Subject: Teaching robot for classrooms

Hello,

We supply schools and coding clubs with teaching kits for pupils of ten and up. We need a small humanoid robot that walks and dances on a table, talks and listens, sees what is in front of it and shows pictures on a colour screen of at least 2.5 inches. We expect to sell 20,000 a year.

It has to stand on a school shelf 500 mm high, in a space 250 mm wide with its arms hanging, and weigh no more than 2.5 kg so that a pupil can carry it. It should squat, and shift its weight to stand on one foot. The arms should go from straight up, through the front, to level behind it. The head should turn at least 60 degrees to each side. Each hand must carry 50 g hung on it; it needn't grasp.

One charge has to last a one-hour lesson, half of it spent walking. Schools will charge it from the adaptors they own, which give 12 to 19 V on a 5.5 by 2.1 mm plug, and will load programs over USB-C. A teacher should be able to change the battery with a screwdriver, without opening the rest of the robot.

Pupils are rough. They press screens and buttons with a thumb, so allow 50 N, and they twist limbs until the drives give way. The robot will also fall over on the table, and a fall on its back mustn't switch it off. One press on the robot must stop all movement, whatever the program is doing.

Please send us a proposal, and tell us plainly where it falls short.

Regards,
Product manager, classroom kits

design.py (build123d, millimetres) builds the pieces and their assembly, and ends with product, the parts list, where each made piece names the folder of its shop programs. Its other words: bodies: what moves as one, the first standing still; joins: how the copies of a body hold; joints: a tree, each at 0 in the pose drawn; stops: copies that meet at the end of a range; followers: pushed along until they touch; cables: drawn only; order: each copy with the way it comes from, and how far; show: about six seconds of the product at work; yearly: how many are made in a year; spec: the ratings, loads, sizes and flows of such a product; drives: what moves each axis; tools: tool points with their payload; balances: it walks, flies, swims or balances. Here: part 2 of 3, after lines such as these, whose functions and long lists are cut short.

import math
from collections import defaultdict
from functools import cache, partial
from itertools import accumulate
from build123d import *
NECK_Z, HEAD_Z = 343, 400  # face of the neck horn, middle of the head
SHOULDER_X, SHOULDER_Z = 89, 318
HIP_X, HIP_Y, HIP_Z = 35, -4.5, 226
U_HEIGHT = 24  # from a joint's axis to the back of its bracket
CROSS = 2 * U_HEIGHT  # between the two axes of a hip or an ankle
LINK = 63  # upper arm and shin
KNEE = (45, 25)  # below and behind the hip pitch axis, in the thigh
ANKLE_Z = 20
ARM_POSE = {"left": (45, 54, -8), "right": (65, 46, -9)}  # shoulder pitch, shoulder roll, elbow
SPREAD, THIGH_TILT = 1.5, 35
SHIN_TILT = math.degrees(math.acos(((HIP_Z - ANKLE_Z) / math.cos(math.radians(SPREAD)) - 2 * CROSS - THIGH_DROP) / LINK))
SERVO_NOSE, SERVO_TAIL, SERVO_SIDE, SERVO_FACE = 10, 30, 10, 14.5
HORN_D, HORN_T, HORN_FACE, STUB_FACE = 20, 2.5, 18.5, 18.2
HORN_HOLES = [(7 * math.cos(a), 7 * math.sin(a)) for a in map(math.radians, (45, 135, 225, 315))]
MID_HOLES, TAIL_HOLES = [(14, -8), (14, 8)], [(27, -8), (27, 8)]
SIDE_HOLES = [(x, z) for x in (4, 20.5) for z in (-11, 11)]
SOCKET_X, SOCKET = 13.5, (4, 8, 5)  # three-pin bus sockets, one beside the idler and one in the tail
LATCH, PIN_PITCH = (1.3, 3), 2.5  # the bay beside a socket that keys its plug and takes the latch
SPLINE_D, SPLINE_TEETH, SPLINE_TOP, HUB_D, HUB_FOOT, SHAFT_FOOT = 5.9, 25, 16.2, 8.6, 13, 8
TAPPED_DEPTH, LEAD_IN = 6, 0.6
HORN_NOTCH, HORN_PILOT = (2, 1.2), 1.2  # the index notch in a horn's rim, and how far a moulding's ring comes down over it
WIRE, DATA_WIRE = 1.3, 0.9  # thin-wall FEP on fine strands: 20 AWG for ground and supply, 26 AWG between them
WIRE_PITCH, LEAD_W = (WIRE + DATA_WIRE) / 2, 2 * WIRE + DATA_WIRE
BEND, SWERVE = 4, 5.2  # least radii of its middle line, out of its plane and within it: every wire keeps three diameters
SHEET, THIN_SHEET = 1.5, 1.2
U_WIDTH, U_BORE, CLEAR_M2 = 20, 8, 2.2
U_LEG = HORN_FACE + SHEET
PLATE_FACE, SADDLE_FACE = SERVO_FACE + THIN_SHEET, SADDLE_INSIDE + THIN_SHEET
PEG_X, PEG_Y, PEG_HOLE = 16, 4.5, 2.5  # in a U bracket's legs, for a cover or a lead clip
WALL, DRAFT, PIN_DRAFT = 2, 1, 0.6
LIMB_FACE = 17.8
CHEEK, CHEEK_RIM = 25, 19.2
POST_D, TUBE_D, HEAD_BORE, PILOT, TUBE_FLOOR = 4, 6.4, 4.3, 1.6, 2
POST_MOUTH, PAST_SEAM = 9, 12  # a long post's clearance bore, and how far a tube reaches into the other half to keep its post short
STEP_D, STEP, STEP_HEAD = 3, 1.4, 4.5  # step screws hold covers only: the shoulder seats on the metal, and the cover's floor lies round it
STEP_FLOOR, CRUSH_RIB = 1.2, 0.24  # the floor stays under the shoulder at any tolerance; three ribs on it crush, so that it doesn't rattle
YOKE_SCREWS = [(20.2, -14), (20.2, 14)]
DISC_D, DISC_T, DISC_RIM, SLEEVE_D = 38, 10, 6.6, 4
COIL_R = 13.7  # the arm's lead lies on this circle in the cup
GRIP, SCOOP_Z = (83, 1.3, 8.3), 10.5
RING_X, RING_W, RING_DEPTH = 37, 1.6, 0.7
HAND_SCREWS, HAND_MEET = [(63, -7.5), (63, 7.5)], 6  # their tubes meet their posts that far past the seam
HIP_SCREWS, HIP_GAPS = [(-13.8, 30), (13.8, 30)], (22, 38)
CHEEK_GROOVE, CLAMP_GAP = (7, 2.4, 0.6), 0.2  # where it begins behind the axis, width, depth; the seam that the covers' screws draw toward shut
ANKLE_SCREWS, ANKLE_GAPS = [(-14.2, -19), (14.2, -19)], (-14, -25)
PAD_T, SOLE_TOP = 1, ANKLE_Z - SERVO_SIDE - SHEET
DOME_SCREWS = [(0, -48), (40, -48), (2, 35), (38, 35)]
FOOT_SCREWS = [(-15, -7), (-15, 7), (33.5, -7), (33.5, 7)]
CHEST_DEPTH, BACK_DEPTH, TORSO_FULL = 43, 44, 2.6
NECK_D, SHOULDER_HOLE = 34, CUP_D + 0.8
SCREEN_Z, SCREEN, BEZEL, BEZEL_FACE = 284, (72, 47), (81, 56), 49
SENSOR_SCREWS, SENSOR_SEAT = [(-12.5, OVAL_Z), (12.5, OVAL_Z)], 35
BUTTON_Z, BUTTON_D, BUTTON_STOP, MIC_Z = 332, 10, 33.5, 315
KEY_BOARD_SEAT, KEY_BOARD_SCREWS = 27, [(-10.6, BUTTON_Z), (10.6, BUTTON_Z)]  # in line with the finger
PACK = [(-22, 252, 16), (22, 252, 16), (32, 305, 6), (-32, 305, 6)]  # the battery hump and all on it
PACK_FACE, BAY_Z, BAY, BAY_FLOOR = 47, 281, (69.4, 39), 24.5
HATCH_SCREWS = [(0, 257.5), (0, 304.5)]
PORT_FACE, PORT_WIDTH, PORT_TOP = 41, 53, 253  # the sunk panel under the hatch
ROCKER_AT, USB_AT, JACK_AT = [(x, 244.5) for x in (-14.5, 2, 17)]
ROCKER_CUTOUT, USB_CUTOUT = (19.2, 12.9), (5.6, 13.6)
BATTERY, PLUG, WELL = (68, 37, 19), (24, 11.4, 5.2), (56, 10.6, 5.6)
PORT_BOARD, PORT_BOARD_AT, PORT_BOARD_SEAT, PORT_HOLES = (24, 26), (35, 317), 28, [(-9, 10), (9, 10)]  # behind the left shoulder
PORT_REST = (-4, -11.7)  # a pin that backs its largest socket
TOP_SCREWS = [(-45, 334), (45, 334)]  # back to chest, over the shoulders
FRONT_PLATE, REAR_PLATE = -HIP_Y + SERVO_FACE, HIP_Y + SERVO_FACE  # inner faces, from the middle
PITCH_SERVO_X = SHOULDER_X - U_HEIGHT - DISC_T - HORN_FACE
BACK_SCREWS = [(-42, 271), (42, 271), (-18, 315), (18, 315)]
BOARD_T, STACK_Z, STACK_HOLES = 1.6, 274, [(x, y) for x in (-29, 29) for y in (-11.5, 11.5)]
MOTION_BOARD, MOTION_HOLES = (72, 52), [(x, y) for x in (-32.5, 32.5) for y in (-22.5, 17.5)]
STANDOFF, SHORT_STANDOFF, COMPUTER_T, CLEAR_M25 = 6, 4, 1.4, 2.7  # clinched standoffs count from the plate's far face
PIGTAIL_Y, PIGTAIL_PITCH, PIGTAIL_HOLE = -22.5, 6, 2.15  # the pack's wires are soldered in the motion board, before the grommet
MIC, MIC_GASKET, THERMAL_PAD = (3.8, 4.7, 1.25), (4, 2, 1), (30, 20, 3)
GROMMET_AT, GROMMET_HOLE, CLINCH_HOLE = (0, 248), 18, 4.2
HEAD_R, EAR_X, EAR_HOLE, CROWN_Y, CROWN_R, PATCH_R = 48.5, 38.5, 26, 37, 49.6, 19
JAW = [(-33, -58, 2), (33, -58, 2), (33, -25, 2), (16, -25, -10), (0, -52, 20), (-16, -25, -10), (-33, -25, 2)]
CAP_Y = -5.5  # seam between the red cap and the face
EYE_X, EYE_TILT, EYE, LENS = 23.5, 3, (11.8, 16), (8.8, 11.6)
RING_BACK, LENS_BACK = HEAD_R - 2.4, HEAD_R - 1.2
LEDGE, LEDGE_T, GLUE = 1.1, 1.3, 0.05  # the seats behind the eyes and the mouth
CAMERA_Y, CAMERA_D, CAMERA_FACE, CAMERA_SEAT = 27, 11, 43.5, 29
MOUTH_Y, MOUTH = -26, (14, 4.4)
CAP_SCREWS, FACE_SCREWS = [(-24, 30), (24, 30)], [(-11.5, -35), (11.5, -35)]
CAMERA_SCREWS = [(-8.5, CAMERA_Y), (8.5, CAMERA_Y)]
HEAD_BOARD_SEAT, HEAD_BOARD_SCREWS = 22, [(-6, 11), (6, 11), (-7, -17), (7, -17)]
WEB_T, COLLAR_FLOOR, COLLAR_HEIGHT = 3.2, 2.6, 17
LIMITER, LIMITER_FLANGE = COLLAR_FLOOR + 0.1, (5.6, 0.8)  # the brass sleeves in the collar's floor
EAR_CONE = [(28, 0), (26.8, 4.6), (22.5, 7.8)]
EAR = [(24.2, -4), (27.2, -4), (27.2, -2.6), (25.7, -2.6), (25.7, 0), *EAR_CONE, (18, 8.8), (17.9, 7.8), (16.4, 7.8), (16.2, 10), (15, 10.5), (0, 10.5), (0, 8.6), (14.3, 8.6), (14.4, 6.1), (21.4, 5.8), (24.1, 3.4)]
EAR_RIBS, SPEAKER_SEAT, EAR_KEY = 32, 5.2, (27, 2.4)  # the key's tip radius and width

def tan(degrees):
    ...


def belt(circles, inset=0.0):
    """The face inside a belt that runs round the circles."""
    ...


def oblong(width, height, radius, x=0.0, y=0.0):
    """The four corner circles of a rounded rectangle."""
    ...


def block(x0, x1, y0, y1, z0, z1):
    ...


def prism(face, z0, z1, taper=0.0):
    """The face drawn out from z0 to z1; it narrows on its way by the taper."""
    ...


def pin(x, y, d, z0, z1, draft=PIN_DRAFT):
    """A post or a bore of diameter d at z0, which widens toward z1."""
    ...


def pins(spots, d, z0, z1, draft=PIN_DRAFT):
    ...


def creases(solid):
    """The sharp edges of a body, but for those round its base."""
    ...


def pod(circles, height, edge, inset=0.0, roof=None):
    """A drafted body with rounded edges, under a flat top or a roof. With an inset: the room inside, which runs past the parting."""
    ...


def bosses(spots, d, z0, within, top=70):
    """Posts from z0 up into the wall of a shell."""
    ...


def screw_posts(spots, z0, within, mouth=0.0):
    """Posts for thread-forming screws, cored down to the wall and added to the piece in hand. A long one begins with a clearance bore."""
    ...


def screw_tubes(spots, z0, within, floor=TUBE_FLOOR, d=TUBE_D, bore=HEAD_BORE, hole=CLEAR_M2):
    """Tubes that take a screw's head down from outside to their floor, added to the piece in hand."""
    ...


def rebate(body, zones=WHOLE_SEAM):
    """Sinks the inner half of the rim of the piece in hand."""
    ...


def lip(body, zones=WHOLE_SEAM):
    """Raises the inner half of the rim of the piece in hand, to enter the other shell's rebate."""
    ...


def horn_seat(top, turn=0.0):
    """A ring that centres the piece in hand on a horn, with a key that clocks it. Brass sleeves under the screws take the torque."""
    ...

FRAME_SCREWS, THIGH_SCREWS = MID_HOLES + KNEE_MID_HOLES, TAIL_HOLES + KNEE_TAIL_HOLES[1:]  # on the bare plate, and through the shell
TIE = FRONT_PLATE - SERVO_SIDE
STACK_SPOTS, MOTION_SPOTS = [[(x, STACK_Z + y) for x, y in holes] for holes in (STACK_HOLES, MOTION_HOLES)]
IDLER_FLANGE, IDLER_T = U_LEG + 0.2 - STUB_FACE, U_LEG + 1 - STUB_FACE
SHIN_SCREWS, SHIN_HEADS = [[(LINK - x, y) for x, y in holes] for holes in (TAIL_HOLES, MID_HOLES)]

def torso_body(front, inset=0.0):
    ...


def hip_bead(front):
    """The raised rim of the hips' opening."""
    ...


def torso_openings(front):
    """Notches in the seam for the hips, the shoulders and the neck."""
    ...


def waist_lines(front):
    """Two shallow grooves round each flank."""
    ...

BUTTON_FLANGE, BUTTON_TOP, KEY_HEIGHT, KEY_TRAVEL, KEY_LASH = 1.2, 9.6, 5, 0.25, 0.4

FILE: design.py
def make_button_cap():
    """Its flange stands under the chest's guide at z = 0; its pip stands clear of the switch, so that no tolerance holds it pressed."""
    r, pip = BUTTON_D / 2, KEY_BOARD_SEAT + KEY_HEIGHT + KEY_LASH - BUTTON_STOP
    with BuildPart() as cap:
        with BuildSketch(Plane.XZ):
            with BuildLine():
                Polyline((r - 0.1, BUTTON_TOP - 1), (r, 0), (r + 1.2, 0), (r + 1.2, -BUTTON_FLANGE), (r - 1.2, -BUTTON_FLANGE), (r - 1.35, BUTTON_TOP - 2.2), (1.5, BUTTON_TOP - 1.8), (1.3, pip), (0, pip), (0, BUTTON_TOP))
                TangentArc((0, BUTTON_TOP), (r - 0.1, BUTTON_TOP - 1), tangent=(1, 0))
            make_face()
        revolve()
    return cap.part


def hump(inset=0.0):
    return prism(belt(PACK, inset - 0.8), 18, PACK_FACE - inset, 2)


def battery_bay(inset=0.0, over=1):
    return prism(belt(oblong(*BAY, 2, 0, BAY_Z), -inset), BAY_FLOOR - inset, PACK_FACE + over, -PIN_DRAFT)


def plug_well(inset=0.0):
    """Under the pack: a pocket for its plug, in a channel for the leads' slack."""
    plans = [oblong(PLUG[0] + 0.6, PLUG[1] + 0.6, 1.2, 0, BAY_Z), oblong(*WELL[:2], 1.2, 0, BAY_Z)]
    return [prism(belt(plan, -inset), BAY_FLOOR - WELL[2] - inset, BAY_FLOOR + 0.5, -DRAFT) for plan in plans]


def port_notch(inset=0.0):
    """It sinks the rocker and the sockets below the hump, which takes a fall on the back."""
    return prism(belt(oblong(PORT_WIDTH, 40, 2, 0, PORT_TOP - 20), -inset), PORT_FACE - inset, PACK_FACE + 2, -DRAFT)


HATCH = oblong(71.6, 55, 3, 0, BAY_Z)
VENTS, LEAD_WINDOW = [(x, 326) for x in range(-10, 11, 4)], oblong(PLUG[1] + 1.6, WELL[1] - 0.4, 1, 20.5, BAY_Z)


def make_back_shell():
    within = torso_body(False, WALL / 2).fuse(hump(WALL / 2))
    with BuildPart() as pack:
        add(hump())
        fillet(creases(pack.part), 2)
    with BuildPart() as shell:
        add([torso_body(False), pack.part, hip_bead(False)])
        add(torso_body(False, -1.5) & prism(belt(oblong(62, 40, 8, 0, 355)), 0, BACK_DEPTH + 3, 3))
        add(torso_body(False, WALL).fuse(hump(WALL)) - port_notch(WALL), mode=Mode.SUBTRACT)
        add(torso_openings(False) + waist_lines(False), mode=Mode.SUBTRACT)
        lip(partial(torso_body, True))
        add(prism(belt(oblong(BAY[0] + 3.8, BAY[1] + 3.2, 3.6, 0, BAY_Z)), BAY_FLOOR - 1.6, PACK_FACE - 1, -PIN_DRAFT))
        add([prism(belt(oblong(POST_D, 10, 1.5, *at)), PACK_FACE - 7, PACK_FACE - 1, -DRAFT) for at in HATCH_SCREWS])
        add(plug_well(1.6))
        add([battery_bay(), port_notch(), *plug_well()], mode=Mode.SUBTRACT)
        add(pins(HATCH_SCREWS, PILOT, PACK_FACE - 8, PACK_FACE + 1, 0), mode=Mode.SUBTRACT)
        add([prism(belt(LEAD_WINDOW), BAY_FLOOR - WELL[2] - 2, BAY_FLOOR), pin(*JACK_AT, 8.2, PORT_FACE - 3, PORT_FACE + 1, 0)], mode=Mode.SUBTRACT)
        add([prism(belt(oblong(*size, 0.3, *at)), PORT_FACE - 3, PORT_FACE + 1) for size, at in ((ROCKER_CUTOUT, ROCKER_AT), (USB_CUTOUT, USB_AT))], mode=Mode.SUBTRACT)
        add([prism(belt(oblong(1.8, 10, 0.8, *at)), 32, 60, -DRAFT) for at in VENTS], mode=Mode.SUBTRACT)
        screw_tubes(BACK_SCREWS, REAR_PLATE + SHEET, within)
        screw_tubes(TOP_SCREWS, -PAST_SEAM, within)
        screw_posts([(-PORT_BOARD_AT[0] - x, PORT_BOARD_AT[1] + y) for x, y in PORT_HOLES], PORT_BOARD_SEAT, within)
        add(bosses([(-PORT_BOARD_AT[0] - PORT_REST[0], PORT_BOARD_AT[1] + PORT_REST[1])], 2.2, PORT_BOARD_SEAT, within))
    return shell.part


HATCH_T = 1.8


def make_battery_hatch():
    with BuildPart() as hatch:
        add(pod(HATCH, HATCH_T, 0.8))
        add(pins(HATCH_SCREWS, CLEAR_M2, -1, 3, 0), mode=Mode.SUBTRACT)
    return hatch.part


FOAM = (40, 18, 5)


def make_battery_foam():  # squeezed by 30% between the pack and the hatch
    with BuildPart() as foam:
        extrude(belt(oblong(*FOAM[:2], 3)), amount=FOAM[2])
    return foam.part


def board(outline, holes, t=BOARD_T, d=CLEAR_M2):
    with BuildPart() as bare:
        extrude(belt(outline), amount=t)
        add(pins(holes, d, -1, 3, 0), mode=Mode.SUBTRACT)
    return bare.part


KEY_BOARD_Z = 322
MOTION_OUTLINE, KEY_OUTLINE, PORT_OUTLINE = oblong(*MOTION_BOARD, 3), oblong(28, 28, 2), oblong(*PORT_BOARD, 3)
KEY_HOLES = [(x, y - KEY_BOARD_Z) for x, y in KEY_BOARD_SCREWS]
HEAD_OUTLINE = [(-6, -27.5, 2), (6, -27.5, 2), (9.2, -25, -1.2), (24, -14, 6), (29, 10, 4), (-29, 10, 4), (-24, -14, 6), (-9.2, -25, -1.2)]


def make_motion_board():
    with BuildPart() as bare:
        add(board(MOTION_OUTLINE, MOTION_HOLES, d=CLEAR_M25))
        add(pins([(s * PIGTAIL_PITCH / 2, PIGTAIL_Y) for s in (-1, 1)], PIGTAIL_HOLE, -1, 3, 0), mode=Mode.SUBTRACT)
    return bare.part


def make_port_board():
    return board(PORT_OUTLINE, PORT_HOLES)


def make_key_board():
    return board(KEY_OUTLINE, KEY_HOLES)


def make_head_board():
    return board(HEAD_OUTLINE, HEAD_BOARD_SCREWS)


# ---- Head: x across, y up, z away from the seam


def ball(r):
    """A sphere with its poles under the ears."""
    return Solid.make_sphere(r, Plane((0, 0, 0), x_dir=(0, 0, -1), z_dir=(1, 0, 0)))


@cache
def skull(inset=0.0):
    """Half a ball with flats for the ears."""
    x, base = EAR_X - inset, -1 if inset else 0
    with BuildPart() as body:
        with BuildSketch(Plane.XZ):
            Polygon((x, base), (x - 60 * tan(PIN_DRAFT), 60), (60 * tan(PIN_DRAFT) - x, 60), (-x, base), align=None)
        extrude(amount=60, both=True)
        add(ball(HEAD_R - inset), mode=Mode.INTERSECT)
    return body.part.solid()


def head_openings():
    """Notches in the seam for the ears and their keys, the crown patch and the neck."""
    return [
        *[Solid.make_cylinder(EAR_HOLE, 10, Plane((s * (EAR_X - 4), 0, 0), z_dir=(s, 0, 0))) for s in (-1, 1)],
        *[block(*sorted((s * (EAR_X - 4), s * (EAR_X + 6))), EAR_HOLE - 1, EAR_KEY[0] + 0.3, -2, EAR_KEY[1] / 2 + 0.2) for s in (-1, 1)],
        Solid.make_cylinder(PATCH_R + 0.15, 15, Plane((0, 38, 0), z_dir=(0, 1, 0))),
        Solid.make_cylinder(NECK_D / 2 + 0.15, 15, Plane((0, -38, 0), z_dir=(0, -1, 0))),
    ]


@cache
def head_half():
    with BuildPart() as half:
        add(skull())
        add(ball(CROWN_R) & prism(belt(oblong(90, 30, 2, 0, CROWN_Y + 15)), 0, 40, 2))
        add(ball(HEAD_R + 0.5) & prism(belt(JAW), 0, 42, 2))
        add([skull(WALL), *head_openings()], mode=Mode.SUBTRACT)
    return half.part


def eye_place(side):
    """Turns about the middle of the head; the left eye's pieces serve on the right upside down."""
    return Rot(EYE_TILT, 0, 0) * Rot(0, 0, 0 if side > 0 else 180)


def eye_plug(size, less=0.0, flare=0.0):
    """An oval bar through the left eye; it widens toward the front by the flare, and in height by the eye's tilt as well, which keeps its draft in the head's moulds."""
    rise = flare + math.copysign(EYE_TILT, flare)
    return Solid.make_loft([Wire.make_ellipse(size[0] - less + (z - 35) * tan(flare), size[1] - less + (z - 39) * tan(rise), Plane((EYE_X, 0, z))) for z in (20, 52)], True)


def mouth_plug(grow=0.0):
    with BuildSketch() as smile:
        w = (MOUTH[0] - MOUTH[1]) / 2
        SlotArc(Edge.make_three_point_arc((-w, MOUTH_Y + 0.5), (0, MOUTH_Y - 0.4), (w, MOUTH_Y + 0.5)), MOUTH[1] + 2 * grow)
    return prism(smile.sketch.face(), 32, 50, -DRAFT)


def cap_side(gap):
    """All that lies above the seam of the red cap. Cap and face shell butt on one plane, which leans by their draft."""
    return prism(belt(oblong(140, 70, 2, 0, CAP_Y + 35 + gap)), -1, 60, -PIN_DRAFT)


def eye_seat():
    """A ledge behind the wall, all round the left eye: the ring is glued on it, and a push on the eye bears on it."""
    return (ball(HEAD_R - WALL / 2) - ball(RING_BACK - LEDGE_T)) & eye_plug(EYE, -1.6, EYE_TILT)


def eye_hole():
    return [eye_plug(EYE, -0.1, DRAFT) - ball(RING_BACK - GLUE), eye_plug(EYE, LEDGE, -DRAFT)]


@cache
def front_of_head():
    with BuildPart() as front:
        add(head_half())
        rebate(skull)
        ear_flanges = Solid.make_cylinder(EAR[1][0] + 0.3, 2 * EAR_X, Plane.YZ.offset(-EAR_X))
        add([(eye_place(s) * eye_seat() & skull(WALL / 2)) - ear_flanges for s in (-1, 1)])
        add([eye_place(s) * hole for s in (-1, 1) for hole in eye_hole()], mode=Mode.SUBTRACT)
    return front.part


def make_face_shell():
    with BuildPart() as face:
        add(front_of_head())
        add((ball(HEAD_R - WALL / 2) - ball(HEAD_R - WALL - LEDGE_T)) & mouth_plug(1.3))  # the mouth's seat
        add([cap_side(-0.02), mouth_plug(0.1) - ball(HEAD_R - WALL - GLUE), mouth_plug(-LEDGE)], mode=Mode.SUBTRACT)
        screw_posts(FACE_SCREWS, WEB_T / 2, skull(WALL / 2), POST_MOUTH)
        screw_posts(HEAD_BOARD_SCREWS[2:], HEAD_BOARD_SEAT, skull(WALL / 2), POST_MOUTH)
    return face.part


def make_forehead_cap():
    with BuildPart() as cap:
        add(front_of_head())
        add(cap_side(0.02), mode=Mode.INTERSECT)
        add(prism(belt([(0, CAMERA_Y, 7.6), (0, CAMERA_Y - 5, 9)]), 33, CAMERA_FACE, 4) - skull(WALL / 2))
        add([pin(0, CAMERA_Y, CAMERA_D + 0.2, CAMERA_FACE - 1.5, 60, 2), pin(0, CAMERA_Y, 8.8, CAMERA_FACE - 1, 25)], mode=Mode.SUBTRACT)
        screw_posts(CAP_SCREWS, PAST_SEAM, skull(WALL / 2))
        screw_posts(HEAD_BOARD_SCREWS[:2], HEAD_BOARD_SEAT, skull(WALL / 2), POST_MOUTH)
        screw_posts(CAMERA_SCREWS, CAMERA_SEAT, skull(WALL / 2))
    return cap.part


def make_rear_head_shell():
    with BuildPart() as shell:
        add(head_half())
        lip(skull)
        screw_tubes(CAP_SCREWS, -PAST_SEAM, skull(WALL / 2))
        screw_tubes(FACE_SCREWS, WEB_T / 2, skull(WALL / 2))
    return shell.part


def make_eye_ring():
    """A light guide, with a ledge that the lens is glued on."""
    with BuildPart() as ring:
        add(ball(HEAD_R + 0.6) - ball(RING_BACK))
        add(eye_plug(EYE, 0, DRAFT), mode=Mode.INTERSECT)
        add([eye_plug(LENS, 1.2, -DRAFT), eye_plug(LENS, -0.1, DRAFT) - ball(LENS_BACK)], mode=Mode.SUBTRACT)
    return ring.part


def make_eye_lens():
    with BuildPart() as lens:
        add(ball(HEAD_R + 0.3) - ball(LENS_BACK))
        add(eye_plug(LENS, 0, DRAFT), mode=Mode.INTERSECT)
    return lens.part


def make_mouth_window():
    with BuildPart() as window:
        add(ball(HEAD_R) - ball(HEAD_R - WALL))
        add(mouth_plug(), mode=Mode.INTERSECT)
    return window.part


def make_camera_bezel():
    with BuildPart() as ring:
        add(pin(0, 0, CAMERA_D, 0, 1.5, 0))
        add(pin(0, 0, 4, -0.1, 1.6, 35), mode=Mode.SUBTRACT)
    return ring.part


def make_crown_patch():  # a plain inset with nothing behind it
    """z is up; its flange is glued under the crown."""
    with BuildPart() as patch:
        add(Solid.make_sphere(CROWN_R + 0.4) & pin(0, 0, 2 * PATCH_R, 38, 52, -PIN_DRAFT))
        add(Solid.make_sphere(HEAD_R - WALL - 0.05) & pin(0, 0, 2 * PATCH_R + 4, 39, 52, 0))
        add(Solid.make_sphere(CROWN_R - 1.6) & pin(0, 0, 2 * PATCH_R - 3.4, 38, 52, -DRAFT), mode=Mode.SUBTRACT)
        add(Solid.make_sphere(HEAD_R - WALL - 1.5), mode=Mode.SUBTRACT)
    return patch.part


def make_ear():
    """Its groove is trapped in the head's seam, where a key stops it turning; sound leaves by the slots round its middle."""
    with BuildPart() as ear:
        with BuildSketch(Plane.XZ):
            Polygon(*EAR, align=None)
        revolve()
        with BuildPart(mode=Mode.PRIVATE) as flute:
            with BuildSketch(Plane.XZ):
                Polygon((30, 2), (30, 9), (21.5, 9), *[(r - 0.5, z - 0.3) for r, z in EAR_CONE[:0:-1]], (27, 2), align=None)
            extrude(amount=0.7, both=True)
        with PolarLocations(0, EAR_RIBS):
            add(flute.part, mode=Mode.SUBTRACT)
        with BuildSketch(Plane.XY.offset(5.5)):
            with PolarLocations(17.15, 8):
                Rectangle(1.1, 4)
        extrude(amount=4, mode=Mode.SUBTRACT)
        add(block(25, EAR_KEY[0], -EAR_KEY[1] / 2, EAR_KEY[1] / 2, -3, 0.5))
        add(pin(0, 0, 40, SPEAKER_SEAT, 6.4, 0) - pin(0, 0, 36.4, 0, 9, 0))
    return ear.part


WEB_HOLES = [(x, HEAD_Z + y - NECK_Z) for x, y in FACE_SCREWS]
NECK_SLOT = oblong(14.4, 5, 1, 0, -10.7)  # the head's plugs pass before the collar goes on the horn


def make_neck_collar():
    """A cup on the neck horn, screwed down through four brass sleeves; the head's lower screws pass through its web.
    Its key lies to the side, so that the head looks ahead at the middle of the servo's travel."""
    with BuildPart() as collar:
        add(pin(0, 0, NECK_D - 0.36, 0, COLLAR_HEIGHT))
        add(pin(0, 0, NECK_D - 3.8, COLLAR_FLOOR, COLLAR_HEIGHT + 1), mode=Mode.SUBTRACT)
        add(prism(belt(oblong(NECK_D - 2.4, WEB_T + 2 * (WEB_HOLES[0][1] - 1) * tan(PIN_DRAFT), 0.6)), 1, WEB_HOLES[0][1] + 4, PIN_DRAFT))
        horn_seat(1, -90)
        add(pins(HORN_HOLES, SLEEVE_D - 0.08, -1, 3, 0) + [prism(belt(NECK_SLOT), -2, 3)], mode=Mode.SUBTRACT)
        add([Plane.XZ * p for p in pins(WEB_HOLES, CLEAR_M2, -2, 2, 0)], mode=Mode.SUBTRACT)
    return collar.part


# ---- Bought parts

IDLER_SOCKET, TAIL_SOCKET = Plane((SOCKET_X, 0, -SERVO_FACE), (1, 0, 0), (0, 0, -1)).location, Plane((SERVO_TAIL, 0, 0), (0, 0, 1), (1, 0, 0)).location


def make_servo_case():
    with BuildPart() as case:
        nose, tail = oblong(2 * SERVO_NOSE, 2 * SERVO_SIDE, 3.2), oblong(2 * SERVO_TAIL, 2 * SERVO_SIDE, 1.5)
        add(prism(belt([nose[0], *tail[1:3], nose[3]]), -SERVO_FACE, SERVO_FACE))
        chamfer(case.edges().filter_by(Plane.XY), LEAD_IN)
        add([pin(0, 0, 11, SERVO_FACE, HORN_FACE - HORN_T - 0.3, 0), pin(0, 0, U_BORE, -SERVO_FACE, -STUB_FACE, 0)])
        chamfer(case.edges().group_by(Axis.Z)[0], 0.4)
        add([pin(0, 0, 6, SHAFT_FOOT, HORN_FACE, 0), pin(0, 0, HUB_D + 0.4, HUB_FOOT - 0.3, HORN_FACE, 0), pin(0, 0, 3, -STUB_FACE, 7 - STUB_FACE, 0)], mode=Mode.SUBTRACT)
        for s in (-1, 1):
            add(pins(MID_HOLES + TAIL_HOLES, 2, s * SERVO_FACE, s * (SERVO_FACE - TAPPED_DEPTH), 0), mode=Mode.SUBTRACT)
            add([Plane.XZ * p for p in pins(SIDE_HOLES, 2, s * SERVO_SIDE, s * (SERVO_SIDE - TAPPED_DEPTH), 0)], mode=Mode.SUBTRACT)
        add([place * socket() for place in (IDLER_SOCKET, TAIL_SOCKET)], mode=Mode.SUBTRACT)
    return case.part


def socket():
    """Its mouth lies on z = 0 and its pins along y. The latch catches under a step in the bay."""
    half, width, depth = SOCKET[0] / 2, SOCKET[1] / 2, SOCKET[2]
    return block(-half, half, -width, width, -depth, 0).fuse(*[block(0, half + LATCH[0] + more, -LATCH[1] / 2, LATCH[1] / 2, -depth, top) for more, top in ((0, 0), (0.5, -1))])


def make_bus_plug():
    """A crimp housing, keyed by its latch; the latch's tip stands out for a fingernail."""
    half, width, depth = SOCKET[0] / 2 - 0.1, SOCKET[1] - 0.2, SOCKET[2]
    arm = half + LATCH[0]
    with BuildPart() as plug:
        with BuildSketch():
            Rectangle(2 * half, width)
        extrude(amount=-depth)
        chamfer(plug.edges().group_by(Axis.Z)[0], 0.4)
        with BuildSketch(Plane.XZ):
            Polygon((0, 0.4 - depth), (arm, 0.4 - depth), (arm, -2.4), (arm + 0.5, -1.3), (arm + 0.5, -1), (arm, -1), (arm, 1), (arm - 0.6, 1), (arm - 0.6, 1.2 - depth), (0, 1.2 - depth), align=None)
        extrude(amount=LATCH[1] / 2 - 0.1, both=True)
    return plug.part


def make_booted_plug():
    """The same where the lead flexes: a boot is moulded over the crimps and the wires, and holds them in the shell's keyhole."""
    return stack(make_bus_plug(), prism(belt(oblong(SOCKET[0] - 0.2, SOCKET[1] - 0.2, 0.8)), 0, LIMB_FACE - SERVO_FACE, 5))


def horn():
    with BuildPart() as disc:
        add([pin(0, 0, HUB_D, HUB_FOOT, HORN_FACE, 0), pin(0, 0, HORN_D, HORN_FACE - HORN_T, HORN_FACE, 0)])
        chamfer(disc.edges().group_by(Axis.Z)[-1], 0.3)
        add(pins(HORN_HOLES, 2, SERVO_FACE + 1, CHEEK, 0), mode=Mode.SUBTRACT)
        add(block(-HORN_NOTCH[0] / 2, HORN_NOTCH[0] / 2, HORN_D / 2 - HORN_NOTCH[1], HORN_D, SERVO_FACE, CHEEK), mode=Mode.SUBTRACT)
    return disc.part


def make_servo_output():
    """Splined shaft, horn and its sunk M3 screw, as supplied: at the middle of the travel the horn's x points away from the tail."""
    with BuildPart() as output:
        add([pin(0, 0, SPLINE_D, SHAFT_FOOT, HORN_FACE - 1, 0), horn()])
        add(pin(0, 0, 6.4, HORN_FACE - 1, CHEEK, 0), mode=Mode.SUBTRACT)
        add(pin(0, 0, 5.6, HORN_FACE - 1, HORN_FACE - 0.2, 0))
    return output.part


def spline(z0, play=0.0):
    with BuildPart() as teeth:
        with BuildSketch(Plane.XY.offset(z0)):
            Polygon(*[Vector(SPLINE_D / 2 + play - 0.3 * (k % 2), 0).rotate(Axis.Z, k * 180 / SPLINE_TEETH) for k in range(2 * SPLINE_TEETH)], align=None)
        extrude(amount=SPLINE_TOP - z0)
    return teeth.part


def make_shoulder_shaft():
    """The same output with its horn off."""
    with BuildPart() as shaft:
        add([pin(0, 0, SPLINE_D, SHAFT_FOOT, HUB_FOOT - 0.3, 0), spline(HUB_FOOT - 0.3)])
        add(pin(0, 0, 3, SHAFT_FOOT + 1, CHEEK, 0), mode=Mode.SUBTRACT)
    return shaft.part


def make_shoulder_horn():
    with BuildPart() as loose:
        add(horn())
        add([spline(HUB_FOOT, 0.01), pin(0, 0, 3.2, HUB_FOOT, CHEEK, 0), pin(0, 0, 3.2, HORN_FACE - 1.76, HORN_FACE, 45)], mode=Mode.SUBTRACT)
    return loose.part


def pan_screw(length, head=4.0, height=1.6, tip=1.5, point=0.25, d=2.0):
    with BuildPart() as screw:
        with BuildSketch(Plane.XZ):
            Polygon((0, -length), (tip / 2, -length), (d / 2, point - length), (d / 2, 0), (head / 2, 0), (head / 2, height / 2), (head / 3.2, height), (0, height), align=None)
        revolve()
        with Locations((0, 0, height)):
            Box(2, 0.5, 1.8, mode=Mode.SUBTRACT)
            Box(0.5, 2, 1.8, mode=Mode.SUBTRACT)
    return screw.part


def tapping_screw(length):
    return pan_screw(length, 3.8, 1.66, 0.4, 1.6)


def make_step_screw():
    """Its shoulder stands on z = 0."""
    return stack(Pos(0, 0, STEP) * pan_screw(STEP + 5, STEP_HEAD, 1.4), pin(0, 0, STEP_D, 0, STEP, 0))


def make_idler_screw():
    with BuildPart() as screw:
        with BuildSketch(Plane.XZ):
            Polygon((0, -8), (1.5, -8), (1.5, -1.86), (3.36, 0), (0, 0), align=None)
        revolve()
        with BuildSketch():
            RegularPolygon(1, 6, major_radius=False)
        extrude(amount=-1.3, mode=Mode.SUBTRACT)
    return screw.part


def nut(d, flats, height):
    with BuildPart() as hexagon:
        with BuildSketch():
            RegularPolygon(flats / 2, 6, major_radius=False)
            Circle(d / 2, mode=Mode.SUBTRACT)
        extrude(amount=height)
    return hexagon.part


def sleeve(outside, bore, length):
    return stack(pin(0, 0, outside, 0, length, 0) - pin(0, 0, bore, 0, length, 0))


def make_neck_sleeve():
    """The screw bears on its flange, and its foot on the horn."""
    d, t = LIMITER_FLANGE
    return stack(sleeve(SLEEVE_D, CLEAR_M2, LIMITER), Pos(0, 0, LIMITER) * sleeve(d, CLEAR_M2, t))


def make_tie():
    """A male-female standoff; its stud points down."""
    return stack(nut(2, 4, TIE), pin(0, 0, 2, -3, TIE - 5, 0))


def make_clinch_nut():
    """Its body stands on z = 0, its shank in the sheet, where the screw draws it home. The knurl and undercut that the sheet flows into aren't drawn"""
    return stack(pin(0, 0, 6.3, 0, 1.5, 0) + pin(0, 0, CLINCH_HOLE, -0.9, 0, 0) - pin(0, 0, 2, -1, 2, 0))


def make_grommet():
    """The sheet's face lies on z = 0."""
    with BuildPart() as grommet:
        with BuildSketch(Plane.XZ):
            with Locations((9.25, -SHEET / 2)):
                RectangleRounded(4.5, SHEET + 4, 0.7)
            with Locations((GROMMET_HOLE / 2 + 2, -SHEET / 2)):
                Rectangle(4, SHEET, mode=Mode.SUBTRACT)
        revolve()
    return grommet.part


def make_battery_plug():
    """An MR30 plug and socket as mated, drawn as one"""
    return slab(PLUG)


def slab(size):
    return stack(prism(belt(oblong(*size[:2], 1)), 0, size[2]))


def stack(*layers):
    """A bought unit as a stack of solids."""
    with BuildPart() as unit:
        add(list(layers))
    return unit.part


def make_screen():
    """Cover glass on z = 0, panel and backlight behind it."""
    return stack(prism(belt(oblong(*SCREEN, 2.5)), 0, 1.1), block(-33.5, 33.5, -21, 21, -4, 0))


def make_computer():
    return stack(board(oblong(65, 30, 3), STACK_HOLES, COMPUTER_T, CLEAR_M25), *[block(*plan, COMPUTER_T, top) for *plan, top in ((-16, -2, -7, 7, 3), (2, 20, -8, 8, 4), (-22, 22, 10.5, 14.5, 4.2), (-10, 10, -14.5, -10.5, 4.2))])


def make_battery():
    with BuildPart() as pack:
        with BuildSketch(Plane.YZ):
            with Locations((0, BATTERY[2] / 2)):
                SlotOverall(*BATTERY[1:])
        extrude(amount=BATTERY[0] / 2, both=True)
    return pack.part

def make_range_sensor():
    return stack(board(oblong(30, 10, 1), [(x, 0) for x, _ in SENSOR_SCREWS]), block(-6.5, 6.5, -2.5, 2.5, BOARD_T, 6.5))


def make_camera():
    return stack(board(oblong(22, 10, 3), [(x, 0) for x, _ in CAMERA_SCREWS]), block(-4.2, 4.2, -4.2, 4.2, BOARD_T, 5), pin(0, 0, 7.6, 5, BOARD_T + CAMERA_FACE - CAMERA_SEAT - 1.7, 0))


def make_speaker():
    with BuildPart() as speaker:
        with BuildSketch(Plane.XZ):
            Polygon((0, -5.5), (9, -5.5), (9, -3.2), (16, -3.2), (20, -1.2), (20, 0), (18, 0), (6, -1.6), (0, -0.8), align=None)
        revolve()
    return speaker.part


def make_microphone():
    return stack(slab(MIC) - pin(0, 0, 0.8, MIC[2] - 0.3, MIC[2], 0))


def make_key_body():
    with BuildPart() as body:
        add([block(-3, 3, -3, 3, 0, 3.5), *[block(-4.5, 4.5, y - 0.35, y + 0.35, 0, 0.3) for y in (-2.25, 2.25)]])
        add(pin(0, 0, 3.7, 2.7 - KEY_TRAVEL, 4, 0), mode=Mode.SUBTRACT)
    return body.part


def make_key_plunger():
    return stack(pin(0, 0, 3.5, 2.7, KEY_HEIGHT, 0))


def make_charge_socket():
    with BuildPart() as jack:
        add([pin(0, 0, 10, 0, 2, 0), pin(0, 0, 8, -8, 0, 0), pin(0, 0, 6.5, -13, -8, 0)])
        add(pin(0, 0, 5.7, -7, 2, 0) - pin(0, 0, 2, -7, 0.5, 0), mode=Mode.SUBTRACT)
    return jack.part


def make_usb_socket():
    """A panel socket for a USB-C plug, 8.4 x 2.6. Two spring arms catch behind the wall."""
    end = USB_CUTOUT[1] / 2 - 0.1
    with BuildPart() as socket:
        add([prism(belt(oblong(8, 16, 2)), 0, 1.5), prism(belt(oblong(USB_CUTOUT[0] - 0.2, 2 * end - 3, 0.5)), -11, 0)])
        with BuildSketch(Plane.YZ):
            Polygon((0, -11), (end, -11), (end, -6), (end + 0.6, -WALL - 0.4), (end + 0.6, -WALL), (end, -WALL), (end, -0.4), (end - 0.7, -0.4), (end - 0.7, -9.5), (0, -9.5), align=None)
            mirror(about=Plane.YZ)
        extrude(amount=2, both=True)
        add(prism(belt(oblong(2.6, 8.4, 1.2)), -5, 2) - block(-0.35, 0.35, -3.3, 3.3, -5, 0.5), mode=Mode.SUBTRACT)
    return socket.part


def make_power_switch():
    with BuildPart() as switch:
        add([block(-10.5, 10.5, -7.5, 7.5, 0, 2), block(-9.5, 9.5, -6.35, 6.35, -11, 0), *[block(x - 0.4, x + 0.4, -2.4, 2.4, -17.1, -11) for x in (-3.5, 3.5)]])
        with BuildSketch(Plane.XZ):
            Polygon((-8.3, 2), (8.3, 2), (8.3, 5.1), (0, 3), (-8.3, 2.4), align=None)
        extrude(amount=5, both=True)
    return switch.part


# ---- Where everything stands

UP, DOWN, FRONT, BACK, LEFT = (0, 0, 1), (0, 0, -1), (0, -1, 0), (0, 1, 0), (1, 0, 0)
FLIP = Rot(180, 0, 0)
TORSO = Location()
PLACES, BODIES = defaultdict(list), {"torso": []}
JOINTS, DRIVES, JOINS, CABLES, ORDER, TOOLS = [], [], [], [], [], []
LINKS, CASES = {"torso": TORSO}, {}
RATED, STALL, SPEED = 0.6, 1.8, 300  # a step on one leg asks 0.75 of the hip roll for a moment


def frame(link, x, z, at=(0, 0, 0)):
    return LINKS[link] * Plane(at, x_dir=x, z_dir=z).location


def spot(place, point=(0, 0, 0)):
    return list((place * Pos(*point)).position)


def way(place, direction):
    return list((place * Pos(*direction)).position - place.position)


def put(piece, body, place):
    PLACES[piece].append(place)
    BODIES.setdefault(body, []).append(copy := f"{piece}-{len(PLACES[piece])}")
    return copy


def fit(piece, body, place, direction=UP, travel=40):
    """Places a piece, and gives its step of assembly."""
    return {"put": [put(piece, body, place)], "from": way(place, direction), "travel": travel}


def fasten(piece, body, place, spots, z, travel=20):
    """The same for a set of screws, nuts or spacers."""
    return {"put": [put(piece, body, place * Pos(x, y, z)) for x, y in spots], "from": way(place, UP), "travel": travel}


def bring(name, steps, place, direction, travel=80):
    """A group that is built aside and then brought on."""
    return [{"group": name, "steps": steps}, {"put": ["@" + name], "from": way(place, direction), "travel": travel}]


def hinge(name, on, moves, at, axis, angle, limits):
    LINKS[moves] = link = LINKS[on] * Pos(*at) * Location((0, 0, 0), axis, angle)
    JOINTS.append({"name": name, "type": "hinge", "on": on, "moves": moves, "at": spot(link), "axis": way(link, axis), "range": [v - angle for v in limits]})


def servo(joint, body, place, horn_body, horn_place, direction=UP, travel=60, output="Servo output"):
    pair = [put("Servo case", body, place), put(output, horn_body, horn_place)]
    DRIVES.append({"joint": joint, "by": pair, "rated": RATED, "peak": STALL, "speed": SPEED})
    CASES[tuple(place)] = pair[0]
    return {"put": pair, "from": way(place, direction), "travel": travel}


def plugged(body, place, mouth=TAIL_SOCKET, piece="Bus plug"):
    """A plug latches in a socket of the servo at that place."""
    step = fit(piece, body, place * mouth, travel=7)
    JOINS.append([step["put"][0], CASES[tuple(place)], "snap"])
    return step


def pinned(servo_body, servo_place, bracket_body, bracket):
    """Fixes a bracket to the horn on one side and hangs it on the idler on the other, where the lead that crosses the joint is plugged in."""
    back = servo_place * FLIP
    return [
        fasten("Horn screw", bracket_body, bracket, HORN_HOLES, U_LEG, 10),
        fit("Idler", servo_body, back * Pos(0, 0, STUB_FACE), travel=12),
        fit("Idler screw", servo_body, back * Pos(0, 0, STUB_FACE + IDLER_T), travel=15),
        plugged(servo_body, servo_place, IDLER_SOCKET, "Booted plug"),
    ]


def clipped(body, bracket):
    """A clip goes over the lead, into the bracket at that place."""
    step = fit("Lead clip", body, bracket * FLIP * Pos(PEG_X, 0, U_LEG), travel=10)
    JOINS.append([step["put"][0], f"U bracket-{PLACES['U bracket'].index(bracket) + 1}", "press"])
    return step


def saddled(joint, body, place, horn_body, horn_place):
    """A servo, with the lead in its tail, slides into its saddle and is screwed to the bare metal."""
    steps = [servo(joint, body, place, horn_body, horn_place), plugged(body, place)]
    return [*bring(f"{joint} servo", steps, place, (-1, 0, 0), 60), *[fasten("Servo screw", body, face, MID_HOLES, SADDLE_FACE) for face in (place, place * FLIP)]]


def clamped(halves, bracket):
    JOINS.extend([half["put"][0], bracket["put"][0], "clamp"] for half in halves)
    return halves


def backed(body, bracket, piece, other, t):
    """A U bracket, screwed back to back to a second one or to a saddle."""
    inside = bracket * Plane((U_HEIGHT - SHEET, 0, 0), x_dir=UP, z_dir=(-1, 0, 0)).location
    return [
        fit("U bracket", body, bracket),
        fit(piece, body, other, (-1, 0, 0)),
        fasten("Bracket screw", body, inside, HORN_HOLES, 0, 10),
        fasten("Nut", body, inside * FLIP, HORN_HOLES, SHEET + t, 5),
    ]


def lead(d, *runs, finish="grey plastic"):
    """A cable through runs of (body, place, points); at each point it heads from the one before to the next."""
    points = [(body, Vector(spot(place, p))) for body, place, spots in runs for p in spots]
    heads = [(b[1] - p[1]).normalized() + (p[1] - a[1]).normalized() for a, p, b in zip(points, points[1:], points[2:])]
    heads = [points[1][1] - points[0][1], *heads, points[-1][1] - points[-2][1]]
    CABLES.append({"d": d, "finish": finish, "through": [[body, list(p), list(h.normalized())] for (body, p), h in zip(points, heads)]})


PAIR = ("red plastic", "black plastic")
ON_LEG, OVER_IDLER = -U_LEG - WIRE / 2, -LIMB_FACE - BEND  # the levels of a bus lead's middle
FAN, BOW, WIDE_BOW, BOW_REACH = 15, 24, 42, 9  # the length in which its wires spread to a plug's pins; the angles that give it slack over a joint, and how far it keeps that way


def station(body, place, point, heading, row):
    """A place on a bus lead: where it heads, and the way in which its three wires lie side by side."""
    return (body, Vector(spot(place, point)), *[Vector(way(place, v)).normalized() for v in (heading, row)])


def laid(body, place, corners, row=BACK):
    """Stations along straight runs. A corner is (x, y, z), or (x, y, z, radius) if it is wider than the least bend."""
    points, row = [Vector(c[:3]) for c in corners], Vector(row)
    stations = [(points[0], points[1] - points[0], row)]
    for a, p, b, corner in zip(points, points[1:], points[2:], corners[1:]):
        came, angle, r = (p - a).normalized(), (p - a).get_angle(b - p), (*corner, BEND)[3]
        pivot, steps = Axis((0, 0, 0), came.cross(b - p)), math.ceil(angle / 31)
        spoke = came.cross(pivot.direction) * r
        centre = p - came * r * tan(angle / 2) - spoke
        stations += [(centre + spoke.rotate(pivot, t), came.rotate(pivot, t), row.rotate(pivot, t)) for t in (angle * k / steps for k in range(steps + 1))]
        row = row.rotate(pivot, angle)
    return [station(body, place, *s) for s in [*stations, (points[-1], points[-1] - points[-2], row)]]


def backward(stations):
    return [(body, point, -heading, row) for body, point, heading, row in reversed(stations)]


def side_by_side(stations, wires, close, ends, plug=0.0):
    """Wires (side, diameter, finish) along the stations; close: their distance from the middle on the way, ends: the same in each plug; plug: the first one's length."""
    stations = stations[:1] + [b for a, b in zip(stations, stations[1:]) if (b[1] - a[1]).length > 0.5]
    rows = list(accumulate((s[3] for s in stations), lambda a, b: b * math.copysign(1, a.dot(b))))
    run = [0, *accumulate((b[1] - a[1]).length for a, b in zip(stations, stations[1:]))]
    spread = lambda s: close + sum((pitch - close) * (1 + math.cos(math.pi * min(d / FAN, 1))) / 2 for pitch, d in zip(ends, (max(s - plug, 0), run[-1] - s)))
    for side, d, finish in wires:
        through = [(body, p + row * side * spread(s), (h + row * side * (spread(s + 0.5) - spread(s - 0.5))).normalized()) for (body, p, h, _), row, s in zip(stations, rows, run)]
        CABLES.append({"d": d, "finish": finish, "through": [[body, [round(v, 2) for v in p], [round(v, 3) for v in h]] for body, p, h in through]})


def bus(stations, ends=(WIRE_PITCH, PIN_PITCH), plug=0.0):
    """The three wires of a bus lead, from plug to plug."""
    side_by_side(stations, [(side, WIRE if side else DATA_WIRE, "grey plastic") for side in (-1, 0, 1)], WIRE_PITCH, ends, plug)


def over_axis(servo_body, servo_place, bracket_body, bracket):
    """From the boot beside a servo's idler, across the joint's axis, to the clamp on the bracket's leg. It only sways as the joint turns: nothing winds up.
    Where the leg stands square to the servo, as at the foot, its slack is one round arc."""
    leg = Vector(spot(servo_place.inverse() * bracket, (1, 0, 0)))
    square, rim, level = abs(leg.X) < 0.1, U_WIDTH / 2, Vector(0, 0, OVER_IDLER - 0.1)
    top, aim = Vector(SOCKET_X, 0, OVER_IDLER), Vector(-1, 0, 0).rotate(Axis.Z, math.copysign(WIDE_BOW if square else BOW, leg.Y))
    stations, start = laid(servo_body, servo_place, [(SOCKET_X, 0, -SERVO_FACE - 1), tuple(top), tuple(top + aim * (BEND + 0.1))], aim.cross(Vector(UP))), top + aim * BEND
    if square:
        bow = Edge.make_tangent_arc(start, aim, level + leg * 2)
    else:
        bow = Edge.make_bezier(start, start + aim * BOW_REACH, level + leg * (rim - BOW_REACH), level + leg * rim)
    stations += [station(body, servo_place, bow @ t, bow % t, (bow % t).cross(Vector(UP))) for body, t in ((servo_body, 0.2), (servo_body, 0.4), (bracket_body, 0.6), (bracket_body, 0.8))]
    return stations + [station(bracket_body, bracket, (rim, 0, OVER_IDLER + 0.15), (1, 0, 0.25), BACK), station(bracket_body, bracket, (PEG_X - 1.4, 0, ON_LEG), LEFT, BACK)]


def to_tail(body, place):
    """On from the clip, through the saddle's slot, to the tail of the servo at that place."""
    x = SERVO_TAIL + BEND + 0.2
    return laid(body, place, [(LINK - PEG_X - 1.4, 0, ON_LEG), (x, 0, ON_LEG, BEND + 0.2), (x, 0, 0, BEND + 0.2), (SERVO_TAIL - 1, 0, 0)])


# Slantwise over a bracket's corner, to the middle between two crossed ones: x, y, z, and how far the lead's face has turned from the leg to the back
LINK_WAY = [(17.4, 0, ON_LEG, 0), (19.6, 0.5, -20.7, 0), (21.8, 2, -20.7, 15), (23.6, 4.3, -19.8, 45), (24.7, 7, -18.2, 75), (24.8, 10, -16, 90), (U_HEIGHT, 13.2, -13.2, 90)]


def across_link(body, pitch_u, roll_u):
    """From the clip on a hip's or ankle's pitch bracket to the clamp on its roll bracket."""
    halves = []
    for bracket, other in ((pitch_u, roll_u), (roll_u, pitch_u)):
        side = sign_of(bracket, way(other, DOWN))
        halves.append([(Vector(spot(bracket, (x, side * y, z))), Vector(way(bracket * Rot(0, -turn, 0), DOWN))) for x, y, z, turn in LINK_WAY])
    points, faces = zip(*halves[0], *halves[1][-2::-1])
    heads = [Vector(way(pitch_u, LEFT)), *[(b - p).normalized() + (p - a).normalized() for a, p, b in zip(points, points[1:], points[2:])], -Vector(way(roll_u, LEFT))]
    return [station(body, TORSO, p, h, h.cross(face)) for p, h, face in zip(points, heads, faces)]


def in_cup(yoke, place, s, pitch):
    """From the yoke's clamp, in by the disc's slot, through the rolling U in the cup, and under its tab to the tail of the pitch servo at that place.
    Angles count from the tail toward the front. The U travels half as far as the arm turns, from 145 to 290, so the lead's length is the same in every pose."""
    face, floor, lid = SERVO_FACE + WIRE / 2, SERVO_FACE + STEP_FLOOR + WIRE / 2, HORN_FACE + DISC_T - WALL - WIRE / 2
    slot, u, r = 90 + pitch, 200 + pitch / 2, (lid - floor) / 2
    lean = math.degrees(math.asin(SWERVE / (COIL_R + SWERVE)))
    at = lambda angle: place * Rot(0, 0, -s * angle)
    way_in = lambda z: [(COIL_R / math.cos(math.radians(lean)), 0, z, SWERVE), tuple(Vector(COIL_R, -s * 0.1, z).rotate(Axis.Z, -s * lean))]
    ring = lambda body, angle, z, along, rise=0: station(body, at(angle), (COIL_R, 0, z), (0, -s * along, rise), LEFT)
    steps = lambda a, b: [a + (b - a) * k / n for n in [math.ceil((b - a) / 30)] for k in range(1, n)]
    out, clamp, tail = (COIL_R + SWERVE) * math.cos(math.radians(lean)) + BEND, HORN_FACE + DISC_T + U_HEIGHT - PEG_X, SERVO_TAIL + 10
    return [
        station(yoke, at(slot), (-ON_LEG, 0, clamp - 0.6), DOWN, BACK),
        *laid(yoke, at(slot), [(out, 0, lid + BEND), (out, 0, lid), *way_in(lid)]),
        *[ring(yoke, angle, lid, 1) for angle in steps(slot + lean, u)],
        *[ring("torso", u + math.degrees(r * math.sin(t) / COIL_R), floor + r + r * math.cos(t), math.cos(t), -math.sin(t)) for t in (k * math.pi / 6 for k in range(7))],
        *[ring("torso", angle, floor, -1) for angle in [*steps(lean + 32, u)[::-1], lean + 32]],
        *backward(laid("torso", place, [(SERVO_TAIL - 1, 0, 0), (tail, 0, 0, face / 2), (tail, 0, face, face / 2), *way_in(face)])),
    ]


def sign_of(place, direction):
    """1 if the place's y points that way."""
    return 1 if Vector(way(place, (0, 1, 0))).dot(Vector(direction)) > 0 else -1


# The shoulder's 290 degrees must lie within the servo's 300. With the servo centred, its horn is pulled and set four teeth round, opposite ways left and right:
# the shaft then runs from -147.6 to 142.4 on the left, and from -142.4 to 147.6 on the right.
HORN_OFFSET = 4 * 360 / SPLINE_TEETH


def build_arm(side, s):
    yoke, upper, fore = (f"{side} {n}" for n in ("yoke", "upper arm", "forearm"))
    pitch, roll, elbow = ARM_POSE[side]
    hinge(f"{side} shoulder pitch", "torso", yoke, (s * SHOULDER_X, 0, SHOULDER_Z), (-1, 0, 0), pitch, (-110, 180))
    hinge(f"{side} shoulder roll", yoke, upper, (0, 0, 0), (0, -s, 0), roll, (0, 160))
    hinge(f"{side} elbow", upper, fore, (0, 0, -LINK), (0, -s, 0), elbow, (-90, 90))
    pitch_servo = frame("torso", DOWN, (s, 0, 0), (s * PITCH_SERVO_X, 0, SHOULDER_Z))
    pitch_horn = frame(yoke, FRONT, (s, 0, 0), (s * (PITCH_SERVO_X - SHOULDER_X), 0, 0))
    yoke_u, roll_servo = frame(yoke, (-s, 0, 0), BACK), frame(upper, DOWN, BACK)
    elbow_u, elbow_servo = frame(upper, UP, BACK, (0, 0, -LINK)), frame(fore, DOWN, BACK)
    shoulder = [
        servo(f"{side} shoulder pitch", "torso", pitch_servo, yoke, pitch_horn * Rot(0, 0, -s * HORN_OFFSET), output="Shoulder shaft"),
        fit("Shoulder horn", yoke, pitch_horn, travel=10),
        fit("Idler screw", yoke, pitch_horn * Pos(0, 0, HORN_FACE), travel=15),
        plugged("torso", pitch_servo),
        fit("Shoulder cup", "torso", pitch_servo * Pos(0, 0, SERVO_FACE)),
        fasten("Step screw", "torso", pitch_servo, TAIL_HOLES, SERVO_FACE),
        plugged("torso", pitch_servo, IDLER_SOCKET),
    ]
    forearm = [
        fit(f"{side.title()} forearm front", fore, elbow_servo * FLIP),
        servo(f"{side} elbow", fore, elbow_servo, upper, elbow_u),
        fit(f"{side.title()} forearm rear", fore, elbow_servo),
        *[fasten("Step screw", fore, face, MID_HOLES, SERVO_FACE) for face in (elbow_servo, elbow_servo * FLIP)],
        fasten("Shell screw", fore, elbow_servo * FLIP, HAND_SCREWS, TUBE_FLOOR - HAND_MEET, 40),
        {"put": [put("Wrist ring", fore, elbow_servo * Plane.YZ.offset(RING_X - RING_W / 2).location)], "in_place": "opened"},
    ]
    arm = [
        *backed(upper, elbow_u, "Servo saddle", roll_servo, THIN_SHEET),
        *saddled(f"{side} shoulder roll", upper, roll_servo, yoke, yoke_u),
        *bring(fore, forearm, elbow_u, (-1, 0, 0)),
        *pinned(fore, elbow_servo, upper, elbow_u),
        clipped(upper, elbow_u),
        *[step for face in (roll_servo, roll_servo * FLIP) for step in (fit("Upper arm shell", upper, face), fasten("Step screw", upper, face, TAIL_HOLES, SADDLE_FACE))],
    ]
    on_horn, cover = pitch_horn * Pos(0, 0, HORN_FACE), Pos(0, 0, CLAMP_GAP / 2)
    disc = [fit("Shoulder disc", yoke, on_horn), fasten("Sleeve", yoke, on_horn, HORN_HOLES, 0, 15)]
    JOINS.extend([copy, disc[0]["put"][0], "press"] for copy in disc[1]["put"])
    on_torso = [
        *bring(f"{side} disc", disc, on_horn, UP, 20),
        bracket := fit("U bracket", yoke, yoke_u, (-1, 0, 0)),
        fasten("Shoulder screw", yoke, pitch_horn, HORN_HOLES, HORN_FACE + DISC_T + SHEET),
        *bring(f"{side} arm", arm, yoke_u, (-1, 0, 0)),
        *pinned(upper, roll_servo, yoke, yoke_u),
        *clamped([fit("Yoke rear cover", yoke, yoke_u * cover), fit("Yoke front cover", yoke, yoke_u * FLIP * cover)], bracket),
        fasten("Yoke screw", yoke, yoke_u * cover, YOKE_SCREWS, TUBE_FLOOR, 50),
    ]
    bus(over_axis(upper, roll_servo, yoke, yoke_u) + in_cup(yoke, pitch_servo, s, pitch))
    bus(over_axis(fore, elbow_servo, upper, elbow_u) + to_tail(upper, roll_servo))
    TOOLS.append({"on": f"{side.title()} forearm rear-1", "at": spot(elbow_servo, (GRIP[0], 0, 0)), "payload_kg": 0.05})
    return pitch_servo, bring(f"{side} shoulder", shoulder, TORSO, FRONT, 60), on_torso


def build_leg(side, s):
    hip, thigh, shin, ankle, foot = (f"{side} {n}" for n in ("hip", "thigh", "shin", "ankle", "foot"))
    hinge(f"{side} hip roll", "torso", hip, (s * HIP_X, HIP_Y, HIP_Z), (0, -s, 0), SPREAD, (-10, 60))
    hinge(f"{side} hip pitch", hip, thigh, (0, 0, -CROSS), (-1, 0, 0), THIGH_TILT, (-45, 92))
    hinge(f"{side} knee", thigh, shin, (0, KNEE[1], -KNEE[0]), LEFT, THIGH_TILT + SHIN_TILT, (30, 150))  # the leg is straight at 30
    hinge(f"{side} ankle pitch", shin, ankle, (0, 0, -LINK), (-1, 0, 0), SHIN_TILT, (-60, 65))
    hinge(f"{side} ankle roll", ankle, foot, (0, 0, -CROSS), (0, s, 0), SPREAD, (-25, 46))
    inner = (-s, 0, 0)
    roll_servo, roll_u = frame("torso", UP, FRONT, (s * HIP_X, HIP_Y, HIP_Z)), frame(hip, DOWN, FRONT)
    hip_servo, hip_u = frame(thigh, DOWN, inner), frame(hip, UP, inner, (0, 0, -CROSS))
    knee_servo, knee_u = frame(thigh, FRONT, inner, (0, KNEE[1], -KNEE[0])), frame(shin, DOWN, inner)
    shin_servo, ankle_u = frame(shin, UP, inner, (0, 0, -LINK)), frame(ankle, DOWN, inner)
    foot_servo, foot_u = frame(foot, (s, 0, 0), FRONT), frame(ankle, UP, FRONT, (0, 0, -CROSS))
    in_torso = [servo(f"{side} hip roll", "torso", roll_servo, hip, roll_u, DOWN), plugged("torso", roll_servo)]
    flank = frame(thigh, DOWN, LEFT)
    other = lambda spots: [(x, -y) for x, y in spots]
    thigh_steps = [
        fit("Thigh plate", thigh, flank * Pos(0, 0, -PLATE_FACE)),
        servo(f"{side} hip pitch", thigh, hip_servo, hip, hip_u, (0, 0, -s)),
        plugged(thigh, hip_servo),
        servo(f"{side} knee", thigh, knee_servo, shin, knee_u, (0, 0, -s)),
        plugged(thigh, knee_servo),
        fasten("Servo screw", thigh, flank * FLIP, other(FRAME_SCREWS), PLATE_FACE),
        fit("Thigh plate", thigh, flank * Pos(0, 0, SERVO_FACE)),
        fasten("Servo screw", thigh, flank, FRAME_SCREWS, PLATE_FACE),
        fit("Thigh left shell", thigh, flank),
        fasten("Step screw", thigh, flank, THIGH_SCREWS, PLATE_FACE),
        fit("Thigh right shell", thigh, flank * FLIP),
        fasten("Step screw", thigh, flank * FLIP, other(THIGH_SCREWS), PLATE_FACE),
    ]
    floor = LINKS[foot] * Pos(0, 0, -ANKLE_Z)
    plate, under = floor * Rot(0, 0, 0 if s > 0 else 180) * Pos(0, 0, SOLE_TOP), floor * Pos(0, 0, SOLE_TOP) * FLIP
    foot_steps = [
        fit("Foot plate", foot, plate),
        servo(f"{side} ankle roll", foot, foot_servo, ankle, foot_u, (0, s, 0)),
        fasten("Servo screw", foot, plate * FLIP, SIDE_HOLES, 0),
        fit(f"{side.title()} sole", foot, floor * Pos(0, 0, PAD_T), DOWN),
        fasten("Short shell screw", foot, plate, FOOT_SCREWS, SHEET),
    ]
    hip_cover, ankle_cover = frame(hip, LEFT, FRONT, (0, 0, -CROSS)), frame(ankle, LEFT, FRONT)
    about = Rot(0, 180, 0)

    def clamp(link, body, place, bracket, travels, screw, spots, seat):
        front, rear = place * Pos(0, 0, CLAMP_GAP / 2), place * about * Pos(0, 0, CLAMP_GAP / 2)
        halves = [fit(f"{link} front cover", body, front, travel=travels[0]), fit(f"{link} rear cover", body, rear, travel=travels[1])]
        return [*clamped(halves, bracket), fasten(screw, body, rear, spots, seat, 50)]

    hip_link, ankle_link = backed(hip, hip_u, "U bracket", roll_u, SHEET), backed(ankle, ankle_u, "U bracket", foot_u, SHEET)
    leg = [
        *backed(shin, knee_u, "Servo saddle", shin_servo, THIN_SHEET),
        *saddled(f"{side} ankle pitch", shin, shin_servo, ankle, ankle_u),
        *bring(thigh, thigh_steps, knee_u, (-1, 0, 0)),
        *pinned(thigh, knee_servo, shin, knee_u),
        clipped(shin, knee_u),
        fit(f"{side.title()} shin inner", shin, knee_u),
        fit(f"{side.title()} shin outer", shin, knee_u * FLIP),
        *[fasten("Step screw", shin, face, SHIN_SCREWS, SADDLE_FACE) for face in (knee_u, knee_u * FLIP)],
        *bring(hip, hip_link, hip_u, LEFT),
        *pinned(thigh, hip_servo, hip, hip_u),
        clipped(hip, hip_u),
        *bring(ankle, ankle_link, ankle_u, LEFT),
        *pinned(shin, shin_servo, ankle, ankle_u),
        clipped(ankle, ankle_u),
        *bring(foot, foot_steps, foot_u, (-1, 0, 0)),
        *pinned(foot, foot_servo, ankle, foot_u),
        *clamp("Ankle", ankle, ankle_cover, ankle_link[1], (90, 80), "Shell screw", ANKLE_SCREWS, TUBE_FLOOR - PAST_SEAM),
        fit(f"{side.title()} foot dome", foot, floor * Pos(0, 0, SOLE_TOP), (s, 0, 0), 90),
        fasten("Long shell screw", foot, under, [(s * x, -y) for x, y in DOME_SCREWS], WALL, 30),
        fit("Sole pad", foot, floor if s > 0 else floor * Pos(0, 0, PAD_T) * about, (0, 0, -s), 20),
    ]
    JOINS.append([BODIES[foot][-1], f"{side.title()} sole-1", "glue"])
    on_torso = [
        *bring(f"{side} leg", leg, roll_u, LEFT),
        *pinned("torso", roll_servo, hip, roll_u),
        *clamp("Hip", hip, hip_cover, hip_link[1], (60, 70), "Long shell screw", HIP_SCREWS, TUBE_FLOOR),
    ]
    booted, (x, y, z) = (WIRE_PITCH, WIRE_PITCH), (SERVO_TAIL + BEND + 0.1, -11, s * 11.5)  # between the thigh's servos, and in front of them
    bus(over_axis(thigh, hip_servo, hip, hip_u) + across_link(hip, hip_u, roll_u) + backward(over_axis("torso", roll_servo, hip, roll_u)), booted)
    bus(laid(thigh, flank, [(SERVO_TAIL - 1, 0, 0), (x, 0, 0, BEND + 0.1), (x, 0, z, 6.6), (x, y, z), (KNEE[0], y, z, 6.6), (KNEE[0], y, 0, 4.6), (KNEE[0], KNEE[1] - SERVO_TAIL + 1, 0)]), (PIN_PITCH, PIN_PITCH))
    bus(over_axis(thigh, knee_servo, shin, knee_u) + to_tail(shin, shin_servo))
    bus(over_axis(shin, shin_servo, ankle, ankle_u) + across_link(ankle, ankle_u, foot_u) + backward(over_axis(foot, foot_servo, ankle, foot_u)), booted)
    return roll_servo, in_torso, on_torso


def glued(step, to):
    JOINS.append([step["put"][0], to, "glue"])
    return step


hinge("neck", "torso", "head", (0, 0, NECK_Z), UP, 0, (-90, 90))
ARMS, LEGS = [build_arm("left", 1), build_arm("right", -1)], [build_leg("left", 1), build_leg("right", -1)]
FORWARD, REARWARD = frame("torso", LEFT, FRONT), frame("torso", (-1, 0, 0), BACK)
NECK_SERVO = frame("torso", BACK, UP, (0, 0, NECK_Z - HORN_FACE))
FRONT_FACE, REAR_FACE = FRONT_PLATE + SHEET, REAR_PLATE + SHEET
MOTION, COMPUTER = FORWARD * Pos(0, STACK_Z, FRONT_PLATE + STANDOFF), REARWARD * Pos(0, STACK_Z, SHORT_STANDOFF - FRONT_FACE)
KEYS, PORTS = FORWARD * Pos(0, KEY_BOARD_Z, KEY_BOARD_SEAT - BOARD_T), FORWARD * Pos(*PORT_BOARD_AT, -PORT_BOARD_SEAT)
KEY_AT, MIC_AT, SPEAKER_SOCKET = (0, BUTTON_Z - KEY_BOARD_Z), (0, MIC_Z - KEY_BOARD_Z), (20, 2)

# The frame with its five servos, the computer and the motion board
STANDOFFS = [fasten("Standoff", "torso", FORWARD, MOTION_SPOTS, FRONT_PLATE, 10), fasten("Short standoff", "torso", REARWARD, STACK_SPOTS, -FRONT_FACE, 10)]
